We supply rehabilitation clinics and need a lower-limb walking exoskeleton, with a stand to hang it on, for people with paralysed legs.
They walk with two crutches, and a trained helper is at hand.

1. We need 30 a year, built in our own small milling and sheet-metal shop. There is no money for moulds or press tools, and one fitter assembles everything. Aim for €25,000 each, stand included.
2. Wearers weigh up to 100 kg. The machine moves hips and knees: it swings a limp leg of 16 kg, takes a step every 1.2 s, and helps the wearer to rise from a chair.
3. The toes must not drag in swing. Foot and shoe weigh 1.85 kg, centred 60 mm ahead of the ankle.
4. The wearer sits in it, with hips and knees bent to at least 95°, and leans on the chair's back. No box or frame may lie behind him.
5. One size must adjust to fit:
   - hip to knee 380 to 480 mm, knee to ankle 360 to 440 mm;
   - hips 310 to 380 mm broad;
   - thighs 450 to 560 mm and calves 300 to 370 mm round.
6. Arms and crutches swing past the joints, so no joint housing may be thicker than 75 mm beside the leg. Grips for the helper may stand out further.
7. If power fails or someone presses stop, the wearer must not collapse. The helper must then be able to free the joints by hand, without power or tools.
8. It runs for 1.5 hours on its own 48 V battery at an average of 180 W.
9. Machine and stand together weigh no more than 40 kg.
10. The stand's base covers no more than 450 by 450 mm of floor. The machine lifts off without tools. Staff test it each morning by letting it step in the air on the stand, at any leg setting.

The designer's answer:

**What the wearer's weight does to each joint**

1. I take three load cases.
   - Swing: a 16 kg leg centred 0.33 m below the hip gives 16 × 9.81 × 0.33 = 52 Nm when held out level. About 6.3 kg of machine at 0.47 m adds 29 Nm, so the hip needs 81 Nm with the thigh set to 405 mm and the shank to 412 mm. At the longest legs asked for, this grows to about 92 Nm. A walking hip lifts to about 30°, which halves it to 46 Nm.
   - Speed: a knee that bends 60° in 0.6 s averages 100°/s and peaks near 150°/s.
   - Stance: 100 kg on the ball of one foot, 160 mm ahead of the ankle, is 981 × 0.16 = 157 Nm. The weight itself passes through the wearer's bones into the foot plate. Besides the machine's own weight, only the turning moment enters the shank.

**Where the pelvis frame goes**

2. A backpack would balance the legs better, but it sits where the chair's back must be. Beam, boards and battery therefore ride in front of the belly, and a belt closes round the back. The thigh would then meet the battery tray when the wearer sits, so the frame slides 75 mm up from the hips when worn. A Hall switch at each hip reports this. Unless both read "raised", the controller keeps the hips under 88°.

3. Two arms slide in the beam, 50 mm a side. The gap between the inner covers runs from 296 to 396 mm. A hinge above each hip sets 5° of abduction either way.

**One flat drive, used four times**

4. A motor in line with its reducer is simplest. Reducer and bearings take 48 mm, the motor with its windings 19 and the brake 13: 80 mm before any cover, against 75 allowed. I put the motor 95.5 mm above the joint and connect it by a toothed belt. The module is 67 mm thick over its covers.

5. A lighter knee drive would save some mass, but it means two sets of fixtures and spares. At the price asked, one module in batches of 120 a year wins.

6. The chain, from motor to link:
   - Belt 35 to 45 teeth, then a size 20 strain wave set of 100 to 1: 128.6 to 1 overall. A planetary train of that ratio needs several stages behind one another and has more play.
   - Motor: 82 / (128.6 × 0.7) = 0.91 Nm, against 0.5 rated, so only for short spells. At 3,860 rpm the joint turns at 180°/s.
   - Reducer: 40 Nm rated, 82 peak. It sets the limit.
   - Belt pull: 82 / (100 × 0.7) / 0.0215 m = 54 N, against a working pull of 180 N.
   - Output: a 60 × 76 × 8 mm crossed roller bearing lies round the flexspline, which keeps the joint thin. In swing the leg hangs about 100 mm to one side of it: 16 Nm of tilt and 0.22 kN of weight add up to about 0.7 kN, on a bearing rated at 8.7 kN.
   - Links: the thigh bar's neck below its eye is 28 × 10.5 mm, a section modulus of 1,372 mm³, so 82 Nm gives 60 MPa and the brake's 141 Nm 103 MPa. The bar's 7075 yields at about 500.

7. The end stops are a steel key running in a groove of the link's rim. The groove is 4.3 mm wide, too narrow for a finger. The housing slopes away above it and leaves 13 mm beside the thigh at full flexion. A finger needs 25 mm (ISO 13854), so a guard of pleated fabric, which folds as the link swings up, must keep fingers out of this gap.

**Staying up when the power goes**

8. A spring-applied brake of 1.1 Nm on the motor shaft holds 1.1 × 128.6 = 141 Nm at the joint, 1.7 times what the drive can lift. A brake at the joint itself would have to be nearly 130 times as strong. Its hand lever clicks open and stays there, so one helper frees the joints one after another.

9. The brakes live on a line of their own, which the stop button opens directly. The motors hold for a moment while the brakes close.

**Fitting many legs without slip**

10. Thigh and shank are bars in lidded channels. Friction alone could creep under a wearer's steps, so the heads of two M5 screws drop into seats every 10 mm. Travel is 365 to 495 mm and 342 to 462 mm. Padded shells lie in front of thigh and shin, and soft bands close behind them.

**An ankle without a motor**

11. Driven ankles would add two more drives at the worst lever. I use two springs, 22 mm ahead of and behind the pivot. With the foot level, the rear one pushes 185 N and the front one 52 N: 133 × 0.022 = 2.9 Nm toes-up. Wearer's foot, shoe and foot plate need 1.8 Nm.

12. A stop pin 40 mm above the pivot takes stance: 157 / 0.04 = 3.9 kN on each pin. The slider is 24 mm wide and weakest at its length slot, where 157,000 / 1,438 mm³ gives 109 MPa. Hence 7075, which yields at about 500 and bears 150 or so for some 500 million reversals. A slider of 20 mm would see 161 MPa, more than that.

**Keeping the stand upright**

13. The base is 20 mm steel, 380 mm wide and 443 mm deep over its rollers, of 450 allowed. Its 16.8 kg are ballast. The beam hangs on two 10 mm pins and lifts straight off.

14. Two arms of the base carry the rollers 80 mm forward. Without them, both legs held out straight would tip the stand from about 70°.
   - The arms give 47 × 9.81 × 0.08 = 37 Nm more against tipping.
   - From 70° to level, the legs take 2 × 29 × (1 − sin 70°) = 3.5 Nm of this.
   - At the longest setting, their 12.6 kg lie at most 90 + 50 mm further out: 12.6 × 9.81 × 0.14 = 17 Nm.
   - At least 16 Nm remain for the bending of the pole and the jolts of stepping.

15. The pole holds the hips 1,177 mm above the floor. The frame comes back from the wearer raised, which hangs the hips 75 mm lower. With a pole 200 mm shorter, the longest legs would be 171 mm too long for the stand (495 + 462 − 817 − 44 + 75). As built, 29 mm stay free under the hanging heels, and about 25 as they swing through their lowest point.

**Making, at 30 a year without moulds**

- Loaded links, housings and slides: milled from 7075 plate, mostly from two sides, with internal corners sized for the cutter. Bearing seats are bored.
- Beam, tray, top plate and cradle: milled from 6061.
- Band, belly plate, lid and shells: laser-cut 5052, bent or rolled where needed.
- Shafts, spigots and lock rings: turned from 42CrMo4.
- Drive covers: printed in flame-retardant ABS, with walls of about 2 mm.
- Pillars, stays, roller sleeves, pole and strap bars: sawn stock.
- Straps and cuffs: cut, then sewn, riveted or bonded. Loaded belt ends loop round metal bars.
- Bought: reducers, motors, brakes, bearings, encoders, springs coiled to our drawing and shot-peened, battery, computer, load cells and buckles.

**Cables**

A 5 mm harness runs from the power board to the hip board, under the belt cover behind a fence, and on to the knee board. Loops leave slack for the widest pelvis, the raised frame and the longest leg.

**Assembly and service**

1. Build the stand and hang the beam on it. It is the fixture for everything else.
2. Add tray, boards, band, top plate, battery box and pad.
3. Slide in the arms with hip posts and carriers.
4. Build each drive on the bench, together with its link. Screw the hip drives to their carriers, slide the thigh sleeves on, and screw the knee drives to those.
5. Add shanks, shin pads and feet, then cuffs and the waist belt.
6. The drive belt lies under one cover with four screws. To change it, slacken the idler and take off the motor's encoder reader and the reducer's pulley. Once the brake sits on that shaft, it comes off first and frees the joint, so hang the machine on its stand. Belts and rear ankle springs are service parts.

**Check against the brief**

1. Cost: not costed. Parts and hours must still be priced against the €25,000. The single drive module, stock material and printed covers serve it.
2. Swing and rising: 46 of 82 Nm when walking and 180°/s, to be tested with a wearer. A long leg cannot be held out straight and level, so the controller bends the knee first. Two knees give 164 Nm, which holds 100 kg only 167 mm behind the knee axis. Crutches must carry the rest; how much that is at the longest thigh must be worked out before release.
3. Toes: held up at rest, 2.9 Nm against 1.8. Clearance in swing is to be tested.
4. Sitting: met with the frame raised, hip 108° and knee 112°. Only the soft belt and its buckle lie behind the back.
5. Fit: lengths and breadth met. Girths to be tried on people.
6. Thickness: 67 mm as drawn. With the brake outside the reducer's pulley, 53 + 13 mm and about 6 for bracket and cover make 72, to be checked once it is drawn.
7. Power loss: to be tested. The brake holds through the belt, so a broken belt frees that joint. The brake must therefore sit on the reducer's input shaft, within the 75 mm. The present one would hold 1.1 × 100 = 110 Nm there. Two knees then hold 100 kg up to 224 mm behind their axis (2 × 110 / 981). A wearer half out of the chair can lie further back, so the brake must be sized for that pose.
8. Battery: 281 Wh against 270. Thin, to be tested. A pack that has lost 4% of its capacity falls short, so a larger one is needed.
9. Mass: missed. About 25 kg of machine and 22 kg of stand make 47 kg. A lighter base would tip sooner. The brake's new place and the finger guard add about 0.3 kg, and the larger battery adds more, as would a stronger brake or a thicker pole, so I must ask the buyer whether 47 kg and these additions will do.
10. Stand: footprint and lift-off met. Legs of any length clear the base, and the stand stays upright with both held out level. Stepping at any setting is still missed: the pelvis is widened first, or a cuff can meet the pole. The pole must pass clear of the cuffs at the narrowest pelvis, and its shape has to be worked out. How far a 22 mm pole of this height sways while the machine steps is to be calculated, then tested; if it sways too far, the pole must be thicker.

**Still to be drawn**

The model below lacks these changes.

1. Brake on the reducer's input shaft, sized for a wearer half out of the chair, finger guard, larger battery, and a pole that passes clear of the cuffs: no release without them.
2. The buyer's answer on weight: no release before it.

design.py (build123d, millimetres) builds the pieces and their assembly, and ends with product, the parts list, where each made piece names the folder of its shop programs. Its other words: bodies: what moves as one, the first standing still; joins: how the copies of a body hold; joints: a tree, each at 0 in the pose drawn; stops: copies that meet at the end of a range; couples: gears, screws, belts and cables; springs: their two ends; cables: drawn only; order: each copy with the way it comes from, and how far; show: about six seconds of the product at work; yearly: how many are made in a year; spec: the ratings, loads, sizes and flows of such a product; drives: what moves each axis; tools: tool points with their payload. Part 1 of 4:

FILE: design.py
"""Lower-limb walking exoskeleton with driven hips and knees, hanging on its stand. Right and left are the wearer's."""
import math

from build123d import *


# ---------------------------------------------------------------- axes and pose
HIP_X, HIP_Y, HIP_Z = 181, 41, 1177
THIGH, SHANK, SHANK_BACK, ANKLE_HEIGHT = 405, 412, 45, 87
HIP_POSE, KNEE_POSE, CUFF_POSE, ANKLE_POSE = (-7, 14.5), (0, 2), (27, 12), 10  # right, left
HIP_RANGE, KNEE_RANGE, ANKLE_RANGE = (-21, 108), (-2, 112), (-25, 15)
FRAME_LIFT = 75  # lowered on the stand; worn, the frame is raised by this, and a thigh of 600 girth clears the tray at the hip's stop
THIGH_RANGE, SHANK_RANGE, WIDTH_TRAVEL, SHIN_TRAVEL = (365, 495), (342, 462), 50, 45
ABDUCTION, CUFF_TILT = 5, 30

# ---------------------------------------------------------------- stand
BASE_R, BASE_Y, BASE_EDGE, BASE_T = 190, 52, -74, 20
BASE_ARM, FORK_Y = 40, -154  # two arms of the base carry the rollers forward, against tipping
POLE_D, POLE_TOP = 22, 1258
COLLAR_D, COLLAR_H, COLLAR_PCD = 40, 34, 31
ROLLER_D, ROLLER_W, ROLLER_X, ROLLER_Z, ROLLER_REACH = 40, 48, 72, 20, 27
FORK_T, FORK_H, FORK_CORNER, FORK_PATH = 3, 36, 15, [21, (3, 90), 36]
FORK_HOLES, ROLLER_SLEEVE_D = [(-11, -10), (11, -10)], 12
CRADLE_W, CRADLE_H, CRADLE_NOSE, CRADLE_SOCKET = 66, 40, 124, 22

# ---------------------------------------------------------------- pelvis, from the middle of the beam's lower rear edge
PELVIS_Y, PELVIS_Z = -72, 1276
BEAM_HALF, BEAM_D, BEAM_H, BEAM_CORNER, REBATE = 188, 40, 70, 8, 3
ARM_Z, ARM_H, ARM_D, WIDTH_SCREW_X = 36, 48, 20, 132
BAND_T, BAND_H, BAY_H, TOP_T = 1.5, 54.4, 49, 8
BAND_PATH = [BEAM_HALF - BEAM_CORNER, (BEAM_CORNER - BAND_T, 90), BEAM_D - BEAM_CORNER]
BAND_Z, TOP_Z = BEAM_H - REBATE + BAND_H / 2, BEAM_H + BAY_H
BAND_SCREWS, STAY_D, STAY_L = [(-165, 95), (165, 95)], 8, BEAM_D - BAND_T
CRADLE_PINS, CRADLE_PIN_D, CRADLE_PIN_L, CRADLE_PIN_OUT = [(-18, -30), (18, -30)], 10, 50, 39  # the beam hangs on these and lifts off
BEAM_POCKETS, BEAM_POCKET = (151, 172), (17, 26, 6)  # under each end of the beam
BEAM_SLOT_X, BEAM_SLOT_Z, BEAM_SLOT_H, BEAM_SLOT_DEPTH = 174, 13, 9, 16  # round each lower front corner
PILLARS, PILLAR_D, TUBE_WALL = [(-176, -12), (0, -12), (176, -12)], 8, 1.5
BELLY_SCREWS = [(x, z) for x in (-136, -46, 46, 136) for z in (6, 65)]
TRAY_SCREWS = [(x, 30) for x in (-100, -52, 52, 100)]
BELT_SCREW_X, WAIST_BAR, PLY_GAP, STITCH_LAP = 125, (15, 6, 52), 0.2, 1.5  # a loaded strap end goes round a bar and is box-stitched back over 1.5 widths
BELT_SCREWS = [(side * BELT_SCREW_X, z) for side in (-1, 1) for z in (112, 136)]
HARNESS_HOLES, CABLE_HOLE, BEAM_CLIP = [(-132, 84), (132, 84)], 18, (114, -31)  # a plug passes each hole
BOX_HOLES = [(-60, 106), (60, 106)]  # battery lead, computer lead
BAY_BOARD, BAY_BOARD_GRID, BAY_BOARD_X, BAY_BOARD_Z, SPACER_H, PCB_T = (110, 42), (102, 34), 65, 95, 5, 1.6
POWER_SOCKETS = {"battery": (5, 11), "right": (-27, -15), "left": (-7, -15), "link": (50.5, 0), "stop": (39, -17), "dump": (-50.5, 0), "cut-out": (-45, 14.5)}
MAIN_SOCKETS = {"link": (-47, 0), "tilt": (-31, 13), "computer": (-5, 14)}
LAMP_AT, BUZZER_AT, LIGHT_PIPE_Y, LIGHT_PIPE_D, LIGHT_PIPE_L = (8.5, -13), (32, -2), -10, 3, 46.5
TILT_AT, TILT_PITCH, STOP_AT, STOP_PANEL = (-150, -12), 24, (150, -20), 3
DUMP_AT, DUMP_T, DUMP_REACH = (-152, 108), 5, 15  # braking resistor, on the belly plate
CUTOUT_AT, CUTOUT_TAB, CUTOUT_T, CUTOUT_REACH = (-165, 109), 1.3, 4.5, 13  # its thermostat, beside it
BELLY_T, PAD_HALF, PAD_H, PAD_T, PAD_EDGE = 4, 114, 189, 25, 12
WAIST_T, WAIST_H, WAIST_Z, WAIST_DEPTH, WAIST_PATH, WAIST_SPARE = 3, 50, 124, 205, [38, (107, 90), 80, (12, 90)], 60
TRAY_HALF, TRAY_FRONT, TRAY_H, TRAY_FLOOR = 125, -108, 44, 4
POST, POST_H, POST_X, POST_Y, POST_ROUND, POST_LIP, POST_SCREW_Z = 12, 150, 116, (-99, -54), 5, 3.5, 22
PANEL_T, LID_T = 2, 3
BOX_Y, BOX_Z, LID_Z = sum(POST_Y) / 2, TRAY_FLOOR + POST_H / 2, TRAY_FLOOR + POST_H
POSTS = [(x, y) for x in (-POST_X, POST_X) for y in POST_Y]
BATTERY, BATTERY_PITCH, COMPUTER_X, COMPUTER_PITCH = (204, 44, 100), 160, 40, 58
BUTTON_Z, SOCKET_Z = 128, 62

# ---------------------------------------------------------------- drive module: Z is the joint's axis, outward; Y runs up the link
DRIVE_HALF, DRIVE_TOP, STEP_Y, TONGUE_Y, MOTOR_Y = 40, 158, 59, 132, 95.5
STEP_HALF, STEP_SLOPE = 16, HIP_RANGE[1] - 90  # the step slopes away, so that a link at its stop leaves 13 for a finger
DECK, TONGUE_Z, GEAR_FACE, MOTOR_FACE = 13, 6, -3.3, -14.5
SPLINE_D, SPLINE_W, SPLINE_PCD, SPLINE_N, TEETH_D = 70, 7.5, 62, 12, 50.8  # strain wave cup set, size 20
CUP_END, CUP_BOSS, CUP_BOSS_D, CUP_BORE, CUP_PCD, CUP_N = -21.3, -17, 32, 16, 24, 8
HUB_TOP, HUB_D, HUB_BORE, REDUCTION, SPLINE_SEAT, CLAMP_T = 12.2, 21, 9, 100, 10.5, 2
SEAL_D, SEAL_DEPTH = 56, 0.8  # O-ring 54 x 1
CROSS_BORE, CROSS_D, CROSS_W, CROSS_Z = 60, 76, 8, -15  # crossed roller bearing 6008
LOCK_D, LOCK_PITCH, LOCK_END, LOCK_OD, LOCK_NOTCH = 58, 0.75, -19.5, 66, 2
EYE_R, EYE_IN, EYE_OUT, EYE_PCD, EYE_N = 48, -16, -5.5, 82, 12
CAP_FLANGE, CAP_END = -20.3, -27.5
CAP_GAP, SHIM_T = 0.3, 0.2  # the flange stands off the eye, so its screws clamp a bearing ring of any width from 7.88 to 8
EYE_DOWEL_R, EYE_DOWEL_TURNS, EYE_DOWEL_L = 43, (240, 300), 10  # they carry the torque from cap to eye
GROOVE_R, GROOVE_W, GROOVE_CORNER = 44, 4.3, 2.1  # the hard stop runs in this groove of the eye's rim, too narrow for a finger
STOP_Y, STOP_D, STOP_L, STOP_HALF, STOP_SCREW_X, STOP_SEAT = 54, 6, 24, 14, 8.5, 8.6
NOSE_W, NOSE_T, NOSE_PLAY, RIM_PLAY = 12, 4, 0.3, 0.8  # of the stop key
JOINT_RING, MOTOR_RING, RING_T, RING_PLAY, RING_SPIGOT = (75, 88), (12, 33), 1.5, 0.04, 1  # magnet rings, each centred on a spigot
STATOR_D, STATOR_BORE, STATOR_Z, STACK, WINDING, ROTOR_BORE, LEAD_R = 60, 43, -8, 10, 4.5, 33, 25.5  # frameless motor 60 x 10
SHAFT_D, SHOULDER_D, SHAFT_FLATS, SHAFT_END, BEARING_D, BEARING_W = 8, 10.5, 6, 24.9, 16, 5  # bearing 688
BEARING_SEAT, FREE_SEAT, PILOT_SEAT = 15.99, 16.01, 13.01  # N7 for each shaft's fixed bearing, H6 for its free 688 or 686
WAVE_ROOM, WAVE_PRESS = 0.8, 0.2  # a wave washer behind each free bearing takes up the end float
PILOT_PLAY = 0.01  # of the three pilots that centre the flexspline
INPUT_BEARING_Z, PILOT_BEARING_Z, ROTOR_BEARING_Z, KEY_Z, END_THREAD = 14.7, -22.3, (7, -15.7), 6, 7.8
KEEPER_D, KEEPER_T, KEEPER_PCD, KEEPER_NIP, LIP_D = 29, 2, 23, 0.2, 13.5  # the plate that clamps the input bearing against its lip
BOSS_D, BOSS_TOP = 33, INPUT_BEARING_Z + BEARING_W + 1
MOTOR_CAP, MOTOR_CAP_GRID, BRAKE_FACE, BRAKE_D, BRAKE_H, BRAKE_PCD = 61, 50, -17.5, 56, 13, 49
BRAKE_DISC_D, BRAKE_SCREW_TURN, RELEASE_NOTCH = 42, 30, (-40, -7)
RELEASE_ARMS, RELEASE_SWING, RELEASE_TIP, RELEASE_W, RELEASE_Z, RELEASE_CAM = (-28, 208), 8, 41, 6, (-2.6, -0.6), 45.2  # the brake's hand lever
BELT_PITCH, BELT_TEETH, BELT_W, BELT_Z, BELT_BACK, BELT_LAND, BELT_GROOVE = 3, 104, 9, 14.5, 0.8, 0.38, 2.2  # it pulls 54 N at peak torque and 66 N in a brake stop
MOTOR_TEETH, REDUCER_TEETH, PULLEY_TOP, MOTOR_FLANGE_D, REDUCER_FLANGE_D, BELT_PLAY = 35, 45, 25.2, 37, 47, 0.3
IDLER_AT, IDLER_THROW, IDLER_RISE, IDLER_H = (21.6, 45), 2.2, 2, 13  # takes belts of 311.6 to 312.6
IDLER_BORE, IDLER_D, IDLER_W = 10, 15, 4  # two bearings 6700
IDLER_FLATS, IDLER_FLAT_H = 7, 2.8  # for a spanner
DECK_CLIP, CABLE_EXIT, FENCE_R, FENCE_T, FENCE_END = (-23.3, 72), 45, 25.3, 1.6, (-20.9, 60)
READER_TURN, READER_FLOOR, READER_WIRE = 28, 2.7, 54.5
JOINT_READER_SCREWS, MOTOR_READER_SCREWS, BRAKE_WIRE = [(-6, 47.5), (6, 47.5)], [(-5, 61), (5, 61)], (-34, 110)
BELT_COVER_SCREWS, BELT_COVER_SEAT = [(x, y) for x in (-34, 34) for y in (28, 126)], 17
BELT_COVER_ROWS = [(13, 0), (20, 1.5), (26.5, 6), (30.4, 15)]  # height, inset
MOTOR_COVER_SCREWS, MOTOR_COVER_SEAT, COVER_WALL = [(-35, MOTOR_Y), (35, MOTOR_Y)], -18.5, 2
TONGUE_SCREWS, TONGUE_DOWELS, DOWEL_D = [(-30, 149), (-16, 140), (16, 140), (30, 149)], [(-30, 138), (30, 138)], 4
DRIVER_AT, DRIVER_BOX, DRIVER_POST, DRIVER_SEAT = (-7, 191.5), (74, 65, 28), 31.5, 15
VENTS, VENT_D = [(y, 6) for y in (-23, -16, -9, 9, 16, 23)], 3
SEAM_W, SEAM_DEPTH, BELT_COVER_SEAM, DOME_SEAM_D = 1.2, 0.6, 140, 32
DRIVE_BOARD, DRIVE_BOARD_GRID, BRIDGE_Y = (54, 58), (46, 50), -10
THERMAL_T, BOARD_BED, PIN_WELL = 2.5, 2, 4.5  # the board squeezes the gap pad by a fifth; the sockets' pins end 2.4 above their wells' floors
PLUG_H, MOTOR_PLUG_H = 17.5, 16.5  # Micro-Fit 3.0 and JST VH, mated
HARNESS_D, LEAD_D, CORE_D = 5, 2, 1.5  # each bends on three diameters
DRIVE_SOCKETS = {"front": (10, 23.4), "rear": (-10, 23.4), "motor": (0, -20.2), "motor encoder": (13.5, -25.2), "joint encoder": (-13.5, -25.2), "brake": (-23.2, -3),
                 "foot": (23.2, 6)}

# ---------------------------------------------------------------- right leg: X forward, Y up, Z outward
CARRIER_REAR, CARRIER_TOP, CARRIER_IN, CARRIER_FLOOR = -44, 224, -16.2, -2
CARRIER_WEB, HOLLOW_TOP = (24, 29), 220  # solid metal from here to the post's lap
CARRIER_WIRE, CARRIER_CLIP, THIGH_CLIP, SHANK_CLIP, ANKLE_CLIP = (22, 204), (24, 182), (15, 240), (-51, -232), (-5, -46)
HIP_POST_X, HIP_POST_Y, HIP_POST_Z, HIP_POST_BOLTS, HIP_POST_HOLE = (43, 86), (85, 256), (-1, 23), [(59, 105), (59, 168)], (62, 230)
LAP_FRONT, LAP_Y, LIFT_SLOT = 76, (92, 253), 8.2  # the post slides on the carrier's lap
LIFT_MAGNET_AT, LIFT_SENSOR_D, LIFT_SENSOR_L, LIFT_MAGNET_L = (48, 140), 5, 15, 3  # the magnet faces its Hall switch when the frame is fully raised
PIVOT_Y, PIVOT_Z, PIVOT_ARM, HINGE_T, PIVOT_L, HIP_BUSH_D = 128, 11, 38, 9.8, 10, 12
ARM_LEG, ARM_BOLT_Z, ARM_BOLT_PITCH = (-29, -3), -17, 26
ARM_X, ARM_Y = HIP_Y - PELVIS_Y, PELVIS_Z + ARM_Z - HIP_Z
HANDLE_ROOT, HANDLE_D, HANDLE_L, HANDLE_SEAT, HANDLE_T, HANDLE_SCREWS = (180, 17), 22, 70, 30, 23, [(188, -9), (212, -9)]
BAR_X, BAR_TIP, BAR_STEP, SLIDE_PLAY, SLIDE_LID_T = (10, 38), 232, 58, 0.1, 2
INDEX_PITCH, INDEX_D, INDEX_DEPTH, INDEX_SLOT = 10, 8.8, 2.5, 5.3  # seats for the clamp screws' heads along each length slot
THIGH_SLEEVE_X, THIGH_SLEEVE_TOP, THIGH_CLAMPS = (3, 45), 307, [(24, 296), (24, 296 - INDEX_PITCH)]
THIGH_LID_SCREWS = [(x, y) for x in (6.8, 41.2) for y in (163, 205, 261, 303)]
CUFF_PIN, CUFF_GUIDE, CUFF_BRACKET_T, CUFF_BRACKET_H, CUFF_TOE, CUFF_FOOT, CUFF_ARM, CUFF_WING = (282, -5), 14, 12, 42, 14, 20, 38, 35
CUFF_STEPS = 6  # the cuff stands in the top holes of a row; worn, it goes down until it is 165 or more below the hip's axis, at any thigh length
SHELL_T, SHELL_H, SHELL_R, SHELL_FLAT, SHELL_LAP, SHELL_TIP, SHELL_CORNER = 5, 84, 40, 38, 33, 28, 16
SHELL_HOLES, CUFF_RIVET_GRID = [(along, z) for along in (13, 29) for z in (-12, 12)], (40, 64)
CUFF_T, CUFF_H, CUFF_FLAT, CUFF_COILS = 5, 88, 27, (22, 18.1, 15.4, 12.7, 10, 7.3)
STRAP_T, THIGH_STRAP_H, THIGH_STRAP_TAB, BUCKLE_FLOOR = 1.5, 50, 8, 1.2
KNEE_LINK_TIP, KNEE_LINK_SCREWS = 96, [(24, -65), (24, -86)]
SHANK_HALF, SHANK_TUBE, SHANK_MOUTH, BLOCK_X, BLOCK_Y = 11, 18, -275, (4, 50), (-116, -54)
SHANK_CLAMPS = [(-SHANK_BACK, -252), (-SHANK_BACK, -252 - INDEX_PITCH)]
SHANK_LID_SCREWS = [(-SHANK_BACK + x, y) for x in (-14.8, 14.8) for y in (-149, -209, -269)]
SLIDER_W, SLIDER_T, SLIDER_TOP, SLIDER_Z = 24, 15.6, 227, -3
TONGUE_W, TONGUE_WIDE, TONGUE_WAIST = 19, 24, 14  # the slider's end, widest round the stop pin
SHIN_AT, SHIN_ARM_Y, SHIN_ARM_H, SHIN_ARM_X = (18, -98, -92), -106, 24, (6, 18)
SHIN_RAIL_Z, SHIN_ARM_BOLTS = (7, 21), [(40, SHIN_ARM_Y), (10, SHIN_ARM_Y)]  # the arm's rail, in a groove of the sleeve
PAD_BRACKET_W, PAD_BRACKET_PITCH, SHIN_SCREWS = 44, 28, [(x, z) for x in (-8, 8) for z in (-8, 38)]
SHIN_T, SHIN_H, SHIN_FLAT, SHIN_R, SHIN_WING, SHIN_TIP, SHIN_CORNER, FOAM_T = 3, 166, 15, 24, 28, 15, 14, 8
CALF_T, CALF_H, CALF_R, CALF_SIDE, CALF_LAP = 4, 102, 18, 16, 20
CALF_BAR, CALF_HEM = (12, 4, 84), 5  # four rivets clamp each side's cloth under a bar, 12.5 from its end
WEBBING_T, WEBBING_H, WEBBING_R, CALF_BUCKLE = 2, 38, 13, (24, 46, 9)
RIVET_ALONG, EDGE_RIVETS, MIDDLE_RIVETS = 7.5, (-36, 36), (-11, 11)
# The rear spring lifts the toes against the light front one. Both press from stop to stop, and are shot-peened and preset
SPRING_X, SPRING_L = 22, 56
FRONT_SPRING, REAR_SPRING = (12.5, 1.8, 19, 71), (16, 2.8, 11.5, 60)  # outside, wire, coils, free length
SPRING_GUIDES, SPRING_SEATS = {SPRING_X: 5, -SPRING_X: 8}, {SPRING_X: (4, 6), -SPRING_X: (5, 8)}  # pin in its top; screw in its foot
CROSSHEAD, EAR, FORK_HALF, FORK_GAP, STEM_W, STEM_T, HEEL_SCREW = 8, SPRING_X + 8, 14, 17.7, 30, 12, 26
# 100 kg on the ball of the foot is 157 N m at the toes-up stop, and 3.9 kN on each of the two pins
ANKLE_PIN, ANKLE_BUSH_D, ANKLE_BUSH_L, ANKLE_STOP_R, ANKLE_SLOT, CHEEK_TOP, FORK_SOCKET = 8, 10, 6.5, 40, 8.2, 49, 10.5
ANKLE_JOURNAL, ANKLE_SEAT = 7.98, 7.95  # the pivot is 8 f7, as its ISO 3547 bushes ask, and is pressed into the cheeks

# ---------------------------------------------------------------- right foot: X outward, Y up, Z back, from the plate's underside
FOOT_IN, FOOT_HALF, FOOT_HEEL, FOOT_BALL, FOOT_TOE, FOOT_T, SOLE_T = 66, 52, 62, 158, 212, 10, 11
FOOT_BLEND = 14  # where the forefoot's load passes into the ankle's tab
STEM_BACK, STEM_FOOT, STEM_PITCH, HEEL_POST, HEEL_POST_BACK, HEEL_POST_PITCH = 10, 68, 25, (8, 16, 58), 38, 8
HEEL_T, HEEL_H, HEEL_BACK, HEEL_PATHS = 2, 16, 78, ([25, (30, 90), 52], [25, (30, 90), 16])
FOOT_STRAP_T, INSTEP_STRAP, TOE_STRAP = 2, (49, 25, 36), (128, 38, 13)  # place, width, slope
FOOT_SENSORS, SENSOR_D, SENSOR_T, SENSOR_WAY, SENSOR_PLUG = (-28, FOOT_BALL + 2), 20, 5, (44, -42), (5, 20)
ANVIL_D, ANVIL_T, PAD_PROUD = 56, 2, 0.5  # the tread under each cell's anvil stands proud, so the load passes through the cells
TREAD_CELL, TREAD_GROOVE, TREAD_DEPTH = 34, 4.4, 2.2

# ---------------------------------------------------------------- ISO metric screws
PITCH = {3: 0.5, 4: 0.7, 5: 0.8, 6: 1, 8: 1.25, 10: 1.5}
CLEAR = {3: 3.4, 4: 4.5, 5: 5.5, 6: 6.6, 8: 9, 10: 11}
CAP_HEAD = {3: (5.5, 2.5), 4: (7, 3), 5: (8.5, 4), 6: (10, 5), 8: (13, 6), 10: (16, 8)}  # ISO 4762: head, key
BUTTON_HEAD = {3: (5.7, 2), 4: (7.6, 2.5), 5: (9.5, 3), 6: (10.5, 4)}  # ISO 7380
SUNK_HEAD = {3: (6.72, 2), 4: (8.96, 2.5), 5: (11.2, 3), 8: (17.92, 5)}  # ISO 10642
PIVOT_THREAD = (2.8, 13)  # ISO 7379: neck, end
LEAD_IN, PIN_FIT = 0.4, 0.02  # a pin's hole is reamed this much under for a press fit, and over for a slip fit
CLIP_R, CLIP_REACH, CLIP_LEGS, CLIP_THREAD = 3.7, 10.5, 2.4, 6.8  # P-clip for 5 mm
SHORT_CLIP_REACH = 8.5  # its short M3 kind, under the belt cover

X, Y, Z = Vector(1, 0, 0), Vector(0, 1, 0), Vector(0, 0, 1)
CUT = Mode.SUBTRACT
FOOT_PLAN = Plane((0, 0, 0), x_dir=X, z_dir=Y)  # across, forward


# ================================================================ features
def polar(r, angle):
    return r * math.cos(math.radians(angle)), r * math.sin(math.radians(angle))


def turned(point, angle):
    c, s = polar(1, angle)
    return point[0] * c - point[1] * s, point[0] * s + point[1] * c


def circle_of(pcd, count, start=0):
    return [polar(pcd / 2, start + 360 * k / count) for k in range(count)]


def grid_of(wide, high, at=(0, 0)):
    return [(at[0] + x * wide / 2, at[1] + y * high / 2) for x in (-1, 1) for y in (-1, 1)]


def at_x(points, x):
    return [(x, y, z) for y, z in points]


def at_y(points, y):
    return [(x, y, z) for x, z in points]


def at_z(points, z):
    return [(x, y, z) for x, y in points]


def outline(*corners):
    """A face through corners (x, y) or (x, y, radius)."""
    spots, runs = [Vector(c[0], c[1]) for c in corners], []
    for k, (corner, p) in enumerate(zip(corners, spots)):
        if len(corner) == 2:
            runs.append([p])
            continue
        a, b = (spots[k - 1] - p).normalized(), (spots[(k + 1) % len(spots)] - p).normalized()
        half, r = math.acos(a.dot(b)) / 2, corner[2]
        runs.append([p + a * (r / math.tan(half)), p + (a + b).normalized() * (r / math.sin(half) - r), p + b * (r / math.tan(half))])
    edges = []
    for run, ahead in zip(runs, runs[1:] + runs[:1]):
        if len(run) == 3:
            edges.append(Edge.make_three_point_arc(*run))
        if (ahead[0] - run[-1]).length > 1e-6:
            edges.append(Edge.make_line(run[-1], ahead[0]))
    face = Face(Wire(edges))
    return face if face.normal_at().Z > 0 else -face


def both_sides(*corners):
    """An outline from its half at +X."""
    return outline(*corners, *[(-c[0], *c[1:]) for c in corners[::-1]])


def box(x0, x1, y0, y1, r=0):
    return outline(*[(x, y, r) if r else (x, y) for x, y in ((x0, y0), (x1, y0), (x1, y1), (x0, y1))])


def centred(wide, high, r=0, at=(0, 0)):
    return box(at[0] - wide / 2, at[0] + wide / 2, at[1] - high / 2, at[1] + high / 2, r)


def disc(d, at=(0, 0)):
    return Pos(*at) * Face(Wire.make_circle(d / 2))


def hexagon(flats, r=0, at=(0, 0)):
    return Pos(*at) * outline(*[(*p, r) if r else p for p in circle_of(flats / math.cos(math.pi / 6), 6, 30)])


def arc_slot(centre, r, start, end, wide):
    with BuildSketch() as slot:
        SlotArc(Edge.make_three_point_arc(*[Vector(*centre) + Vector(*polar(r, a)) for a in (start, (start + end) / 2, end)]), wide)
    return slot.face()


def prism(faces, start, end, plane=Plane.XY, mode=Mode.ADD):
    """Extrudes one sketch face, or several, between two heights above a plane."""
    for face in faces if isinstance(faces, list) else [faces]:
        extrude(plane.offset(start) * face, amount=end - start, dir=plane.z_dir, mode=mode)


def pocket(faces, start, end, plane=Plane.XY):
    prism(faces, start, end, plane, CUT)


def lathe(profile, mode=Mode.ADD):
    """Revolves a profile of (radius, z) about Z."""
    revolve(Plane.XZ * outline(*profile), Axis.Z, mode=mode)


def sink(points, into, steps):
    """Holes of a profile (diameter, depth) at points on a face."""
    rim = [(0, 0), *[(d / 2, depth) for d, depth in steps], *([(0, steps[-1][1])] if steps[-1][0] else [])]
    with Locations(*[Plane(p, z_dir=into).location for p in points]):
        add(Solid.revolve(Plane.XZ * outline(*rim), 360, Axis.Z), mode=CUT)


def drilled(points, into, d, depth):
    sink(points, into, [(d, 0), (d, depth)])


def seat(point, into, d, depth):
    """A fitted bore with its lead-in."""
    sink([point], into, [(d + 2 * LEAD_IN, 0), (d, LEAD_IN), (d, depth)])


def tapped(points, into, m, depth):
    """Blind tapped holes; a through thread is drilled at its major diameter."""
    core, end = m - PITCH[m], depth + 2 * PITCH[m]
    sink(points, into, [(m, 0), (m, depth), (core, depth), (core, end), (0, end + 0.3 * core)])


def counterbored(points, into, m, head, depth):
    sink(points, into, [(CAP_HEAD[m][0] + 1, 0), (CAP_HEAD[m][0] + 1, head), (CLEAR[m], head), (CLEAR[m], depth)])


def countersunk(points, into, m, depth):
    sink(points, into, [(SUNK_HEAD[m][0], 0), (CLEAR[m], (SUNK_HEAD[m][0] - CLEAR[m]) / 2), (CLEAR[m], depth)])


def rim(part, end, axis=Axis.Z):
    """The outer edges of the highest (-1) or lowest (0) face."""
    return part.faces().filter_by(axis).sort_by(axis)[end].outer_wire().edges()


def strip(t, ahead, behind=None):
    """The section of a bent strip. From the origin it runs both ways along X in flats and (inner radius, angle) bends; a positive angle turns toward +Y."""
    edges = []
    for way, path in ((1, ahead), (-1, behind or ahead)):
        p, heading = Vector(0, 0), 0
        side = lambda v: Vector(way * v.X, v.Y)
        for step in path:
            normal = Vector(*polar(1, heading + 90))
            if isinstance(step, tuple):
                r, angle = step
                reach = r + t if angle > 0 else -r
                centre = p + normal * reach
                edges += [Edge.make_three_point_arc(*[side(centre + Vector(*polar(radius, heading - 90 + angle * f))) for f in (0, 0.5, 1)]) for radius in (reach - t, reach)]
                heading += angle
                p = centre + Vector(*polar(reach, heading - 90))
            else:
                q = p + Vector(*polar(step, heading))
                edges += [Edge.make_line(side(p + normal * lift), side(q + normal * lift)) for lift in (0, t)]
                p = q
        edges.append(Edge.make_line(side(p), side(p + Vector(*polar(t, heading + 90)))))
    return Face(Wire.combine(edges)[0])


def tips(part, t):
    """The short edges across a strip's thickness."""
    return part.edges().filter_by(GeomType.LINE).filter_by(lambda e: abs(e.length - t) < 1e-4)


def other_hand(part):
    with BuildPart() as piece:
        add(part)
        mirror(about=Plane.YZ, mode=Mode.REPLACE)
    return piece.part


# ================================================================ stand
def make_stand_base():
    inner, outer = ROLLER_X - BASE_ARM / 2, ROLLER_X + BASE_ARM / 2
    with BuildPart() as base:
        prism(disc(2 * BASE_R, (0, BASE_Y)), 0, BASE_T)
        pocket(box(-BASE_R, BASE_R, -BASE_R, BASE_EDGE), 0, BASE_T)
        prism(both_sides((inner, BASE_EDGE, 6), (inner, FORK_Y), (outer, FORK_Y), (outer, BASE_EDGE, 6), (outer + 20, BASE_EDGE), (outer + 20, 0)), 0, BASE_T)
        countersunk([(0, 0, 0)], Z, 8, BASE_T)
        countersunk(at_z(circle_of(COLLAR_PCD, 3, 90), 0), Z, 4, BASE_T)
        tapped([(side * ROLLER_X + x, FORK_Y, ROLLER_Z + z) for side in (-1, 1) for x, z in FORK_HOLES], Y, 5, 11)
    return base.part


COLLAR_PROFILE = [(POLE_D / 2 + 0.05, 0), (COLLAR_D / 2, 0), (COLLAR_D / 2, COLLAR_H - 1), (COLLAR_D / 2 - 1, COLLAR_H), (POLE_D / 2 + 0.85, COLLAR_H), (POLE_D / 2 + 0.05, COLLAR_H - 0.8)]


def make_pole_collar():
    with BuildPart() as collar:
        lathe(COLLAR_PROFILE)
        tapped(at_z(circle_of(COLLAR_PCD, 3, 90), 0), Z, 4, 11.5)
    return collar.part


def make_pole():
    with BuildPart() as pole:
        prism(disc(POLE_D), 0, POLE_TOP - BASE_T)
        tapped([(0, 0, 0)], Z, 8, 18)
        tapped([(0, 0, POLE_TOP - BASE_T)], -Z, 10, 21)
    return pole.part


def make_cradle():
    with BuildPart() as cradle:
        prism(outline((25, 0), (-CRADLE_NOSE, 0), (-CRADLE_NOSE, -6), (-17, -CRADLE_H), (21, -CRADLE_H, 3)), -CRADLE_W / 2, CRADLE_W / 2, Plane.YZ)
        for side in (-1, 1):
            pocket(outline((17, -5, 4.5), (-112, -5, 4.5), (-16, 5 - CRADLE_H, 4.5), (15, 5 - CRADLE_H, 4.5)), side * CRADLE_W / 2, side * (CRADLE_W / 2 - 6), Plane.YZ)
        seat((0, 0, -CRADLE_H), Z, POLE_D + 0.1, CRADLE_SOCKET)
        counterbored([(0, 0, 0)], -Z, 10, 11, CRADLE_H - CRADLE_SOCKET)
        drilled([(x, PELVIS_Y + y, 0) for x, y in CRADLE_PINS], -Z, CRADLE_PIN_D - PIN_FIT, CRADLE_H)
    return cradle.part


def make_roller_fork():
    with BuildPart() as fork:
        prism(strip(FORK_T, FORK_PATH), -FORK_H / 2, FORK_H / 2)
        fillet(tips(fork, FORK_T), FORK_CORNER)
        drilled(at_y(FORK_HOLES, 0), Y, CLEAR[5], FORK_T)
        drilled([(-ROLLER_W, ROLLER_REACH, 0)], X, 8.4, 2 * ROLLER_W)
    return fork.part


ROLLER_PROFILE = [(6.1, 0), (ROLLER_D / 2 - 3, 0), (ROLLER_D / 2, 3), (ROLLER_D / 2, ROLLER_W - 3.6), (ROLLER_D / 2 - 3, ROLLER_W - 0.6), (6.1, ROLLER_W - 0.6)]


def make_roller():
    with BuildPart() as roller:
        lathe(ROLLER_PROFILE)
    return roller.part


def make_roller_sleeve():
    return tube(ROLLER_SLEEVE_D - 2 * TUBE_WALL, ROLLER_SLEEVE_D, ROLLER_W)


# ================================================================ pelvis
def beam_plan(inset=0):
    return both_sides((BEAM_HALF - inset, inset - BEAM_D, BEAM_CORNER - inset), (BEAM_HALF - inset, 0))


def make_pelvic_beam():
    low, high, socket = ARM_Z - ARM_H / 2 - SLIDE_PLAY, ARM_Z + ARM_H / 2 + SLIDE_PLAY, CRADLE_PIN_D + 0.2
    with BuildPart() as beam:
        prism(beam_plan(), 0, BEAM_H - REBATE)
        prism(beam_plan(BAND_T + 0.3), BEAM_H - REBATE, BEAM_H)
        pocket(box(-BEAM_HALF, BEAM_HALF, low, high), 0, ARM_D, Plane.XZ)  # both arms slide here
        pocket([box(side * a, side * b, low + 6, high - 6, 6.5) for side in (-1, 1) for a, b in ((36, 118), (146, 178))], ARM_D, BEAM_D - 6, Plane.XZ)
        drilled(at_y(TRAY_SCREWS, 6 - BEAM_D), -Y, CLEAR[5], 6)
        tapped([(side * WIDTH_SCREW_X, -ARM_D, ARM_Z) for side in (-1, 1)], -Y, 6, 15.2)
        tapped(at_y(BELLY_SCREWS, 0), -Y, 4, 9.5)
        sink(at_z(CRADLE_PINS, 0), Z, [(socket + 3, 0), (socket, 1.5), (socket, CRADLE_PIN_OUT + 1)])
        pocket([centred(*BEAM_POCKET[:2], 4.2, (side * x, -BEAM_D / 2)) for side in (-1, 1) for x in BEAM_POCKETS], 0, BEAM_POCKET[2])
        pocket([centred(2 * (BEAM_HALF - BEAM_SLOT_X), BEAM_SLOT_H, BEAM_SLOT_H / 2, (side * BEAM_HALF, BEAM_SLOT_Z)) for side in (-1, 1)], BEAM_D - BEAM_SLOT_DEPTH, BEAM_D, Plane.XZ)
        tapped([(side * BEAM_CLIP[0], BEAM_CLIP[1] + CLIP_REACH, BEAM_H) for side in (-1, 1)], -Z, 4, CLIP_THREAD)
        drilled(at_z(PILLARS, BEAM_H), -Z, 4, BEAM_H - high)
        drilled([(TILT_AT[0] + side * TILT_PITCH / 2, TILT_AT[1], BEAM_H) for side in (-1, 1)], -Z, 3, BEAM_H - high)
    return beam.part


BAY_SCREWS = [p for side in (-1, 1) for p in grid_of(*BAY_BOARD_GRID, (side * BAY_BOARD_X, BAY_BOARD_Z))]


def make_belly_plate():
    shelf = TOP_Z + TOP_T
    with BuildPart() as plate:
        prism(both_sides((146, 0), (146, BEAM_H - REBATE, 2), (BEAM_HALF, BEAM_H - REBATE), (BEAM_HALF, shelf), (136, shelf, 4), (136, 150, 6), (106, 150, 2), (106, 180, 26)), -BELLY_T, 0)
        countersunk(at_z(BELLY_SCREWS, -BELLY_T), Z, 4, BELLY_T)
        drilled(at_z(BELT_SCREWS, -BELLY_T), Z, 4, BELLY_T)
        drilled(at_z([*BAY_SCREWS, DUMP_AT, CUTOUT_AT], -BELLY_T), Z, 3, BELLY_T)
        drilled(at_z(BAND_SCREWS, -BELLY_T), Z, CLEAR[3], BELLY_T)
        drilled(at_z(HARNESS_HOLES, -BELLY_T), Z, CABLE_HOLE, BELLY_T)
        drilled([(side * WIDTH_SCREW_X, ARM_Z, -BELLY_T) for side in (-1, 1)], Z, 14, BELLY_T)
    return plate.part


def make_belly_pad():
    with BuildPart() as pad:
        prism(both_sides((PAD_HALF, 2, 20), (PAD_HALF, PAD_H, 40)), 0, PAD_T)
        fillet(rim(pad, -1), PAD_EDGE)
    return pad.part


def waist_belt(lift, tail):
    """Half of the belt, from the middle of the back to the belly plate, round its bar and back along itself."""
    flat, bow, side, (corner, turn) = WAIST_PATH
    wide, thick, _ = WAIST_BAR
    under = flat + bow[0] - corner - BELT_SCREW_X + (wide - thick) / 2
    over = under + corner - PLY_GAP - 2 * WAIST_T
    return [flat, bow, side + lift, (corner, turn), under, (thick / 2, 180), over, (WAIST_T, -turn), STITCH_LAP * WAIST_H], tail


WAIST_STACK = 2 * WAIST_T + WAIST_BAR[1]
WAIST_LIFT = WAIST_T + BUCKLE_FLOOR + 0.1  # the tongue runs through the buckle; its spare end lets the belt out from 780 to 1000
WAIST_STRAP_PATHS, WAIST_TONGUE_PATHS = waist_belt(0, WAIST_PATH[:1]), waist_belt(WAIST_LIFT, [WAIST_PATH[0], (WAIST_PATH[1][0] + WAIST_T + 0.2, 90), WAIST_SPARE])


def waist_piece(paths, lift):
    with BuildPart() as strap:
        prism(strip(WAIST_T, *paths), -WAIST_H / 2, WAIST_H / 2)
        drilled([(x, WAIST_DEPTH + lift, z - WAIST_Z) for x, z in BELT_SCREWS[2:]], -Y, CLEAR[4], WAIST_STACK)
    return strap.part


def strap_bar(size, holes, d):
    """Flat bar with round edges, along Z."""
    wide, thick, long = size
    with BuildPart() as bar:
        prism(centred(wide, thick, thick / 2), -long / 2, long / 2)
        drilled([(0, thick / 2, z) for z in holes], -Y, d, thick)
    return bar.part


WAIST_BAR_HOLES = [z - WAIST_Z for _, z in BELT_SCREWS[2:]]


def make_waist_bar():
    return strap_bar(WAIST_BAR, WAIST_BAR_HOLES, CLEAR[4])


def make_waist_strap():
    return waist_piece(WAIST_STRAP_PATHS, 0)


def make_waist_tongue():
    return waist_piece(WAIST_TONGUE_PATHS, WAIST_LIFT)


def make_band():
    with BuildPart() as band:
        prism(strip(BAND_T, BAND_PATH), -BAND_H / 2, BAND_H / 2)
        drilled([(x, 0, z - BAND_Z) for x, z in BOX_HOLES], Y, CABLE_HOLE, BAND_T)
        drilled([(x, 0, z - BAND_Z) for x, z in BAND_SCREWS], Y, CLEAR[3], BAND_T)
        drilled([(BAY_BOARD_X + BUZZER_AT[0] + x, 0, BAY_BOARD_Z + BUZZER_AT[1] + z - BAND_Z) for x, z in [(0, 0), *circle_of(14, 6)]], Y, 4, BAND_T)  # sound holes
    return band.part


LIGHT_PIPE_AT = BAY_BOARD_X + LAMP_AT[0], LIGHT_PIPE_Y


def make_top_plate():
    with BuildPart() as plate:
        prism(beam_plan(), REBATE, TOP_T)
        chamfer(rim(plate, -1), 1)
        prism(beam_plan(BAND_T + 0.3), 0, REBATE)
        pocket(disc(28, STOP_AT), 0, TOP_T - STOP_PANEL)
        pocket(disc(16.2, STOP_AT), 0, TOP_T)  # IEC 60947-5-1 panel hole, 16 mm
        drilled(at_z(PILLARS, TOP_T), -Z, CLEAR[4], TOP_T)
        drilled([(*LIGHT_PIPE_AT, TOP_T)], -Z, LIGHT_PIPE_D, TOP_T)
    return plate.part


def make_battery_tray():
    reach = POST / 2 + 0.1
    with BuildPart() as tray:
        prism(both_sides((TRAY_HALF, TRAY_FRONT, 7), (TRAY_HALF, -BEAM_D)), 0, TRAY_H)
        chamfer(rim(tray, 0), 1)
        pocket(box(-POST_X - reach, POST_X + reach, POST_Y[0] - POST / 2, POST_Y[1] + reach, 4.2), TRAY_FLOOR, TRAY_H)
        countersunk(at_z(POSTS + [(side * BATTERY_PITCH / 2, BOX_Y) for side in (-1, 1)], 0), Z, 4, TRAY_FLOOR)
        drilled([(side * POST_X, TRAY_FRONT, POST_SCREW_Z) for side in (-1, 1)], Y, CLEAR[3], 5)
        for side in (-1, 1):
            drilled([(side * TRAY_HALF, POST_Y[1], POST_SCREW_Z)], X * -side, CLEAR[3], 5)
        drilled(at_y(TRAY_SCREWS, -BEAM_D), -Y, 5, 10)
    return tray.part


def make_corner_post():
    h, lip = POST / 2, POST_LIP - POST / 2
    with BuildPart() as post:
        prism(outline((-h, -h), (h - PANEL_T, -h), (h - PANEL_T, lip), (h, lip), (h, h, POST_ROUND), (lip, h), (lip, h - PANEL_T), (-h, h - PANEL_T)), -POST_H / 2, POST_H / 2)
        for end in (-1, 1):
            tapped([(0, 0, end * POST_H / 2)], Z * -end, 4, 10.5)
            drilled([(0, -h, end * (BOX_Z - POST_SCREW_Z))], Y, 3, POST)
    return post.part


def panel(span):
    return centred(span - POST + 2 * POST_LIP - 0.4, POST_H - 0.4)


def make_front_panel():
    with BuildPart() as sheet:
        prism(panel(2 * POST_X), -PANEL_T, 0)
    return sheet.part


def make_rear_panel():
    with BuildPart() as sheet:
        prism(panel(2 * POST_X), 0, PANEL_T)
        drilled([(x, z - BOX_Z, 0) for x, z in BOX_HOLES], Z, CABLE_HOLE, PANEL_T)
    return sheet.part


def make_side_panel():
    with BuildPart() as sheet:
        prism(panel(POST_Y[1] - POST_Y[0]), -PANEL_T, 0)
    return sheet.part


def make_switch_panel():
    with BuildPart() as sheet:
        add(make_side_panel())
        drilled([(0, z - BOX_Z, 0) for z in (BUTTON_Z, SOCKET_Z)], -Z, 12.2, PANEL_T)
    return sheet.part


def make_box_lid():
    with BuildPart() as lid:
        prism(centred(2 * POST_X + POST + 1, POST_Y[1] - POST_Y[0] + POST + 1, 5), 0, LID_T)
        drilled([(x, y - BOX_Y, 0) for x, y in POSTS], Z, CLEAR[4], LID_T)
        drilled([(COMPUTER_X + side * COMPUTER_PITCH / 2, 0, 0) for side in (-1, 1)], Z, CLEAR[3], LID_T)  # the computer lifts off with it and frees the battery
    return lid.part


def make_pillar():
    return tube(PILLAR_D - 2 * TUBE_WALL, PILLAR_D, BAY_H)


def make_band_stay():
    with BuildPart() as stay:
        prism(disc(STAY_D), 0, STAY_L)
        for z, into in ((0, Z), (STAY_L, -Z)):
            tapped([(0, 0, z)], into, 3, 7.5)
    return stay.part


def make_pelvic_arm():
    """X forward from the beam's rear face, Y outward from the drive's middle."""
    back, screw = HIP_POST_X[1] + HINGE_T - ARM_X, WIDTH_SCREW_X - HIP_X
    with BuildPart() as arm:
        prism(outline((0.2, 6 - HIP_X, 2), (ARM_D, 6 - HIP_X, 2), (ARM_D, BEAM_HALF - HIP_X), (0.2, BEAM_HALF - HIP_X), (0.2, ARM_LEG[1], 6.5),
                      (back, ARM_LEG[1]), (back, ARM_LEG[0]), (0.2, ARM_LEG[0], 6.5)), -ARM_H / 2, ARM_H / 2)
        pocket(box(screw - WIDTH_TRAVEL - 3.3, screw + 3.3, -3.3, 3.3, 3.3), 0, ARM_D, Plane.YZ)  # the slot's ends stop the slide
        pocket(box(-165, -112, -14, 14, 6.5), 0, ARM_D, Plane.YZ)
        tapped([(back, ARM_BOLT_Z, side * ARM_BOLT_PITCH / 2) for side in (-1, 1)], X, 8, 17)
    return arm.part


def make_hinge_plate():
    """X outward, Y up from the abduction pivot."""
    edge, top, inner = HIP_POST_Z[1] - PIVOT_Z, HIP_POST_Y[1] - PIVOT_Y, ARM_LEG[0] - PIVOT_Z
    with BuildPart() as plate:
        prism(outline((edge, -28, 8), (edge, top, 3), (0, top, 4), (inner, top - 36, 6), (inner, -28, 4)), -HINGE_T / 2, HINGE_T / 2)
        pocket(outline((3, top - 7, 3.2), (-31, top - 37, 3.2), (3, top - 37, 3.2)), -HINGE_T / 2, HINGE_T / 2)
        pocket(arc_slot((0, 0), PIVOT_ARM, 90.3 - ABDUCTION, 89.7 + ABDUCTION, 8.4), -HINGE_T / 2, HINGE_T / 2)
        pocket(disc(HIP_BUSH_D), -HINGE_T / 2, HINGE_T / 2)
        drilled([(ARM_BOLT_Z - PIVOT_Z, ARM_Y - PIVOT_Y + side * ARM_BOLT_PITCH / 2, HINGE_T / 2) for side in (-1, 1)], -Z, CLEAR[8], HINGE_T)
    return plate.part

def make_right_hip_post():
    (x0, x1), (y0, y1), (z0, z1) = HIP_POST_X, HIP_POST_Y, HIP_POST_Z
    with BuildPart() as post:
        prism(outline((x0, y0, 20), (x1, y0, 20), (x1, y1, 3), (x0, y1, 6)), z0, z1)
        chamfer(rim(post, -1), 1.5)
        pocket([outline((49, 178, 3.2), (79, 178, 3.2), (49, 218, 3.2)), outline((81, 183, 3.2), (81, 219, 3.2), (54, 219, 3.2))], z0, z1)
        pocket(box(49, 81, 241, 251, 3.2), z0, z1)  # eye for a shoulder strap
        pocket(box(48, 64, 122, 172, 4.5), z1 - 3, z1)
        drilled([(*HIP_POST_HOLE, z1)], -Z, 14, z1 - z0)
        pocket(disc(24, HIP_POST_BOLTS[0]), z1 - 3, z1)
        drilled([(*HIP_POST_BOLTS[0], z0)], Z, 8, z1 - z0)
        tapped([(*HIP_POST_BOLTS[1], z0)], Z, 8, 15.3)
        drilled([(*LIFT_MAGNET_AT, z0)], Z, LIFT_SENSOR_D + 0.1, LIFT_MAGNET_L + 0.2)
        tapped([(x1, PIVOT_Y, PIVOT_Z), (x1, PIVOT_Y + PIVOT_ARM, PIVOT_Z)], -X, 8, 15.5)
    return post.part


def make_left_hip_post():
    return other_hand(make_right_hip_post())


DRIVE_BOARD_SCREWS = grid_of(*DRIVE_BOARD_GRID, DRIVER_AT)
DRIVER_COVER_SCREWS = [(DRIVER_AT[0] + side * DRIVER_POST, DRIVER_AT[1]) for side in (-1, 1)]


def drive_mount():
    """The holes for a drive's tongue, and the bed of its board and cover."""
    floor = TONGUE_Z - CARRIER_FLOOR
    drilled(at_z(TONGUE_SCREWS, TONGUE_Z), -Z, 5, TONGUE_Z - CARRIER_IN)
    drilled(at_z(TONGUE_DOWELS, TONGUE_Z), -Z, DOWEL_D - PIN_FIT, TONGUE_Z - CARRIER_IN)
    drilled(at_z(DRIVE_BOARD_SCREWS + DRIVER_COVER_SCREWS, TONGUE_Z), -Z, 3, floor)
    (a, b), (c, d) = [v / 2 for v in DRIVE_BOARD], [v / 2 - 4 for v in DRIVE_BOARD_GRID]
    pocket(Pos(*DRIVER_AT) * both_sides((c, -b, 3.2), (c, -d, 3), (a, -d, 3.2), (a, d, 3.2), (c, d, 3), (c, b, 3.2)), TONGUE_Z - BOARD_BED, TONGUE_Z)
    wells = centred(18, 6.6, 3.2, DRIVE_SOCKETS["motor"]), centred(2 * c - 1, 10.4, 3.2, (0, DRIVE_SOCKETS["front"][1]))
    pocket([Pos(*DRIVER_AT) * well for well in wells], TONGUE_Z - PIN_WELL, TONGUE_Z)


LIFT_SENSOR_AT = LIFT_MAGNET_AT[0], LIFT_MAGNET_AT[1] + FRAME_LIFT


def make_right_hip_carrier():
    front, low, ((x, lower), (_, upper)) = DRIVE_HALF + 2, TONGUE_Y + 2.5, HIP_POST_BOLTS
    nose, half = (LAP_FRONT - front) / 2, LIFT_SLOT / 2
    with BuildPart() as carrier:
        prism(outline((CARRIER_REAR, TONGUE_Y + 0.3, 3), (front, TONGUE_Y + 0.3, 3.2), (front, LAP_Y[0], nose), (LAP_FRONT, LAP_Y[0], nose), (LAP_FRONT, LAP_Y[1], 10), (front, LAP_Y[1], 6),
                      (front, CARRIER_TOP, 4.5), (CARRIER_REAR, CARRIER_TOP, 6)), CARRIER_IN, HIP_POST_Z[0])
        chamfer(rim(carrier, 0), 1)
        prism(outline((CARRIER_REAR, TONGUE_Y + 0.3, 3), (front, TONGUE_Y + 0.3, 3), (front, CARRIER_TOP, 3), (CARRIER_REAR, CARRIER_TOP, 6)), HIP_POST_Z[0], TONGUE_Z)  # the post laps on ahead of this
        pocket(outline((-35, low, 3.2), (CARRIER_WEB[0], low, 3.2), (CARRIER_WEB[0], 156, 3.2), (CARRIER_WEB[1], 164, 3.2), (CARRIER_WEB[1], HOLLOW_TOP, 3.2), (-35, HOLLOW_TOP, 3.2)),
               CARRIER_IN, CARRIER_FLOOR)
        drive_mount()
        pocket(centred(13, 16, 3.2, CARRIER_WIRE), CARRIER_FLOOR, TONGUE_Z)  # the harness's plug passes here
        drilled([(CARRIER_CLIP[0] - CLIP_REACH, CARRIER_CLIP[1], TONGUE_Z)], -Z, 4, TONGUE_Z - CARRIER_FLOOR)
        pocket(box(x - half, x + half, lower - 4, upper + FRAME_LIFT + 4, half), CARRIER_IN, HIP_POST_Z[0])  # the slot's ends stop the slide
        drilled([(*LIFT_SENSOR_AT, CARRIER_IN)], Z, LIFT_SENSOR_D + 0.1, HIP_POST_Z[0] - CARRIER_IN)
        drilled(at_x(HANDLE_SCREWS, CARRIER_REAR), X, 5, 10)
    return carrier.part


def make_left_hip_carrier():
    return other_hand(make_right_hip_carrier())


def make_handle_bracket():
    """X outward, Y up from the handle's root; the handle points down at 45 degrees."""
    with BuildPart() as bracket:
        prism(outline((-9, -9, 1), (9, 9, 1), (-2, 20, 4.5), (-2, 42, 3), (-33, 42, 3), (-33, 4, 6)), -HANDLE_T / 2, HANDLE_T / 2)
        drilled([(z - HANDLE_ROOT[1], y - HANDLE_ROOT[0], HANDLE_T / 2) for y, z in HANDLE_SCREWS], -Z, CLEAR[5], HANDLE_T)
        tapped([(0, 0, 0)], Y - X, 6, 17)
    return bracket.part


HANDLE_PROFILE = [(3.3, 0), (8, 0), (HANDLE_D / 2, 6), (HANDLE_D / 2, HANDLE_L - 2), (HANDLE_D / 2 - 2, HANDLE_L), (5.5, HANDLE_L), (5.5, HANDLE_SEAT), (3.3, HANDLE_SEAT)]


def make_handle():
    with BuildPart() as handle:
        lathe(HANDLE_PROFILE)
    return handle.part


# ================================================================ drive module, the same at hips and knees
def drive_plan(inset=0, top=DRIVE_TOP, corner=8):
    half = DRIVE_HALF - inset
    return both_sides((half, -half, half), (half, top, corner))


def motor_plan(corner, inset=0):
    """The thick part of the drive, above the link's swing."""
    rise, half = math.tan(math.radians(STEP_SLOPE)), DRIVE_HALF - inset
    return both_sides((STEP_HALF, STEP_Y + inset), (half, STEP_Y + inset + (half - STEP_HALF) * rise, corner), (half, TONGUE_Y - inset, corner))


STOP_SCREWS, KEEPER_SCREWS = [(side * STOP_SCREW_X, STOP_Y) for side in (-1, 1)], circle_of(KEEPER_PCD, 3, 90)
EYE_DOWELS, BRAKE_SCREWS = [polar(EYE_DOWEL_R, turn) for turn in EYE_DOWEL_TURNS], circle_of(BRAKE_PCD, 3, BRAKE_SCREW_TURN)


def make_drive_housing():
    motor, reader, keeper = (0, MOTOR_Y), Rot(0, 0, READER_TURN), INPUT_BEARING_Z + KEEPER_NIP
    with BuildPart() as housing:
        prism(drive_plan(), TONGUE_Z, DECK)
        prism(drive_plan(top=TONGUE_Y, corner=4), GEAR_FACE, TONGUE_Z)
        prism(motor_plan(4), MOTOR_FACE, GEAR_FACE)
        prism(disc(BOSS_D), DECK, BOSS_TOP)
        # reducer
        seat((0, 0, GEAR_FACE), Z, SPLINE_D, SPLINE_W - GEAR_FACE)
        pocket(disc(SEAL_D), SPLINE_W, SPLINE_W + SEAL_DEPTH)
        pocket(disc(KEEPER_D + 0.6), SPLINE_W, keeper)
        seat((0, 0, keeper), Z, BEARING_SEAT, BEARING_W - KEEPER_NIP)
        countersunk(at_z(KEEPER_SCREWS, BOSS_TOP), -Z, 3, BOSS_TOP - keeper)
        counterbored(at_z(circle_of(SPLINE_PCD, SPLINE_N), DECK), -Z, 3, DECK - SPLINE_SEAT, DECK - SPLINE_W)
        # motor
        seat((*motor, MOTOR_FACE), Z, STATOR_D + 0.05, STATOR_Z + STACK - MOTOR_FACE)
        pocket(disc(STATOR_D - 2, motor), STATOR_Z + STACK, 9.5)
        prism(disc(22, motor), ROTOR_BEARING_Z[0], DECK)
        seat((*motor, ROTOR_BEARING_Z[0]), Z, BEARING_SEAT, BEARING_W)
        pocket([disc(LIP_D), disc(LIP_D, motor)], 0, PULLEY_TOP)
        pocket(centred(16, 11.5, 3.2, (0, MOTOR_Y + LEAD_R - 3.5)), 0, DECK)  # the motor's plug passes here
        tapped(at_z(grid_of(MOTOR_CAP_GRID, MOTOR_CAP_GRID, motor) + MOTOR_COVER_SCREWS, MOTOR_FACE), Z, 3, 8)
        drilled([(*BRAKE_WIRE, DECK)], -Z, 4.5, DECK - MOTOR_FACE)
        # joint encoder and hard stop
        pocket(reader * box(-10.2, 10.2, 37.3, READER_WIRE + 4, 3.2), GEAR_FACE, READER_FLOOR)
        drilled([(*turned(p, READER_TURN), READER_FLOOR) for p in JOINT_READER_SCREWS], Z, 3, DECK)
        drilled([(*turned((0, READER_WIRE), READER_TURN), READER_FLOOR)], Z, 7, DECK)  # the reader's plug passes here
        drilled([(0, STOP_Y, GEAR_FACE)], Z, STOP_D - PIN_FIT, DECK - GEAR_FACE)
        counterbored(at_z(STOP_SCREWS, DECK), -Z, 4, DECK - STOP_SEAT, DECK - GEAR_FACE)
        # belt side
        tapped(at_z(BELT_COVER_SCREWS + MOTOR_READER_SCREWS, DECK), -Z, 3, 8.5)
        tapped([(IDLER_AT[0], IDLER_AT[1] + IDLER_THROW, DECK)], -Z, 3, 10)
        tapped([(DECK_CLIP[0] - SHORT_CLIP_REACH, DECK_CLIP[1], DECK)], -Z, 3, CLIP_THREAD)
        countersunk(at_z(TONGUE_SCREWS, DECK), -Z, 5, DECK - TONGUE_Z)
        drilled(at_z(TONGUE_DOWELS, DECK), -Z, DOWEL_D + PIN_FIT, DECK - TONGUE_Z)
    return housing.part


def make_stop_key():
    """Its nose stands in the groove of the eye's rim. Its body covers the last 8 of the groove's travel at each end."""
    foot, back, nose, tip = EYE_R + RIM_PLAY, STEP_Y - 0.1, NOSE_W / 2, GROOVE_R + NOSE_PLAY
    with BuildPart() as key:
        prism(both_sides((nose, tip), (nose, foot + 1.4, GROOVE_CORNER), (nose + 4, foot + 1.4, GROOVE_CORNER), (nose + 6, foot), (STOP_HALF, foot, 0.5), (STOP_HALF, back, 1)), EYE_IN, GEAR_FACE)
        pocket(box(-STOP_HALF, STOP_HALF, GROOVE_R, foot), EYE_IN + NOSE_T, GEAR_FACE)
        drilled([(0, STOP_Y, GEAR_FACE)], -Z, STOP_D + PIN_FIT, GEAR_FACE - EYE_IN)
        drilled(at_z(STOP_SCREWS, GEAR_FACE), -Z, 4, GEAR_FACE - EYE_IN)
    return key.part


def make_bearing_plate():
    """It takes the wave generator's pull toward the cup, 82 N at peak torque."""
    with BuildPart() as plate:
        prism(disc(KEEPER_D), 0, KEEPER_T)
        pocket(disc(LIP_D), 0, KEEPER_T)
        drilled(at_z(KEEPER_SCREWS, 0), Z, 3, KEEPER_T)
    return plate.part


SPIGOT_BORE, SPIGOT_R, RELIEF = 52.5, (SPLINE_D - PILOT_PLAY) / 2, (-16.3, -15, 28.3)  # the thread's relief: from, to, radius
SPIGOT_PROFILE = [(SPIGOT_BORE / 2, LOCK_END), (LOCK_D / 2 - 0.5, LOCK_END), (LOCK_D / 2, LOCK_END + 0.5), (LOCK_D / 2, CROSS_Z), (CROSS_BORE / 2 - 0.3, CROSS_Z),
                  (CROSS_BORE / 2, CROSS_Z + 0.8), (CROSS_BORE / 2, CROSS_Z + CROSS_W), (33, CROSS_Z + CROSS_W), (33, EYE_OUT), (SPIGOT_R, EYE_OUT),
                  (SPIGOT_R, -0.5), (SPIGOT_R - 0.5, 0), (SEAL_D / 2, 0), (SEAL_D / 2, -SEAL_DEPTH), (SPIGOT_BORE / 2, -SEAL_DEPTH)]


def make_bearing_spigot():
    with BuildPart() as spigot:
        lathe(SPIGOT_PROFILE)
        revolve(Plane.XZ * box(RELIEF[2], CROSS_BORE / 2, *RELIEF[:2]), Axis.Z, mode=CUT)
        tapped(at_z(circle_of(SPLINE_PCD, SPLINE_N), 0), -Z, 3, 4.3)
    return spigot.part


LOCK_RING_PROFILE = [(LOCK_D / 2, LOCK_END), (LOCK_OD / 2 - 0.5, LOCK_END), (LOCK_OD / 2, LOCK_END + 0.5), (LOCK_OD / 2, CROSS_Z), (LOCK_D / 2 + 1.1, CROSS_Z), (LOCK_D / 2, CROSS_Z - 1.1)]


def make_lock_ring():
    with BuildPart() as ring:
        lathe(LOCK_RING_PROFILE)
        pocket([disc(5, p) for p in circle_of(LOCK_OD + 2.4, 4, 45)], LOCK_END, LOCK_END + LOCK_NOTCH)  # for a hook spanner
    return ring.part
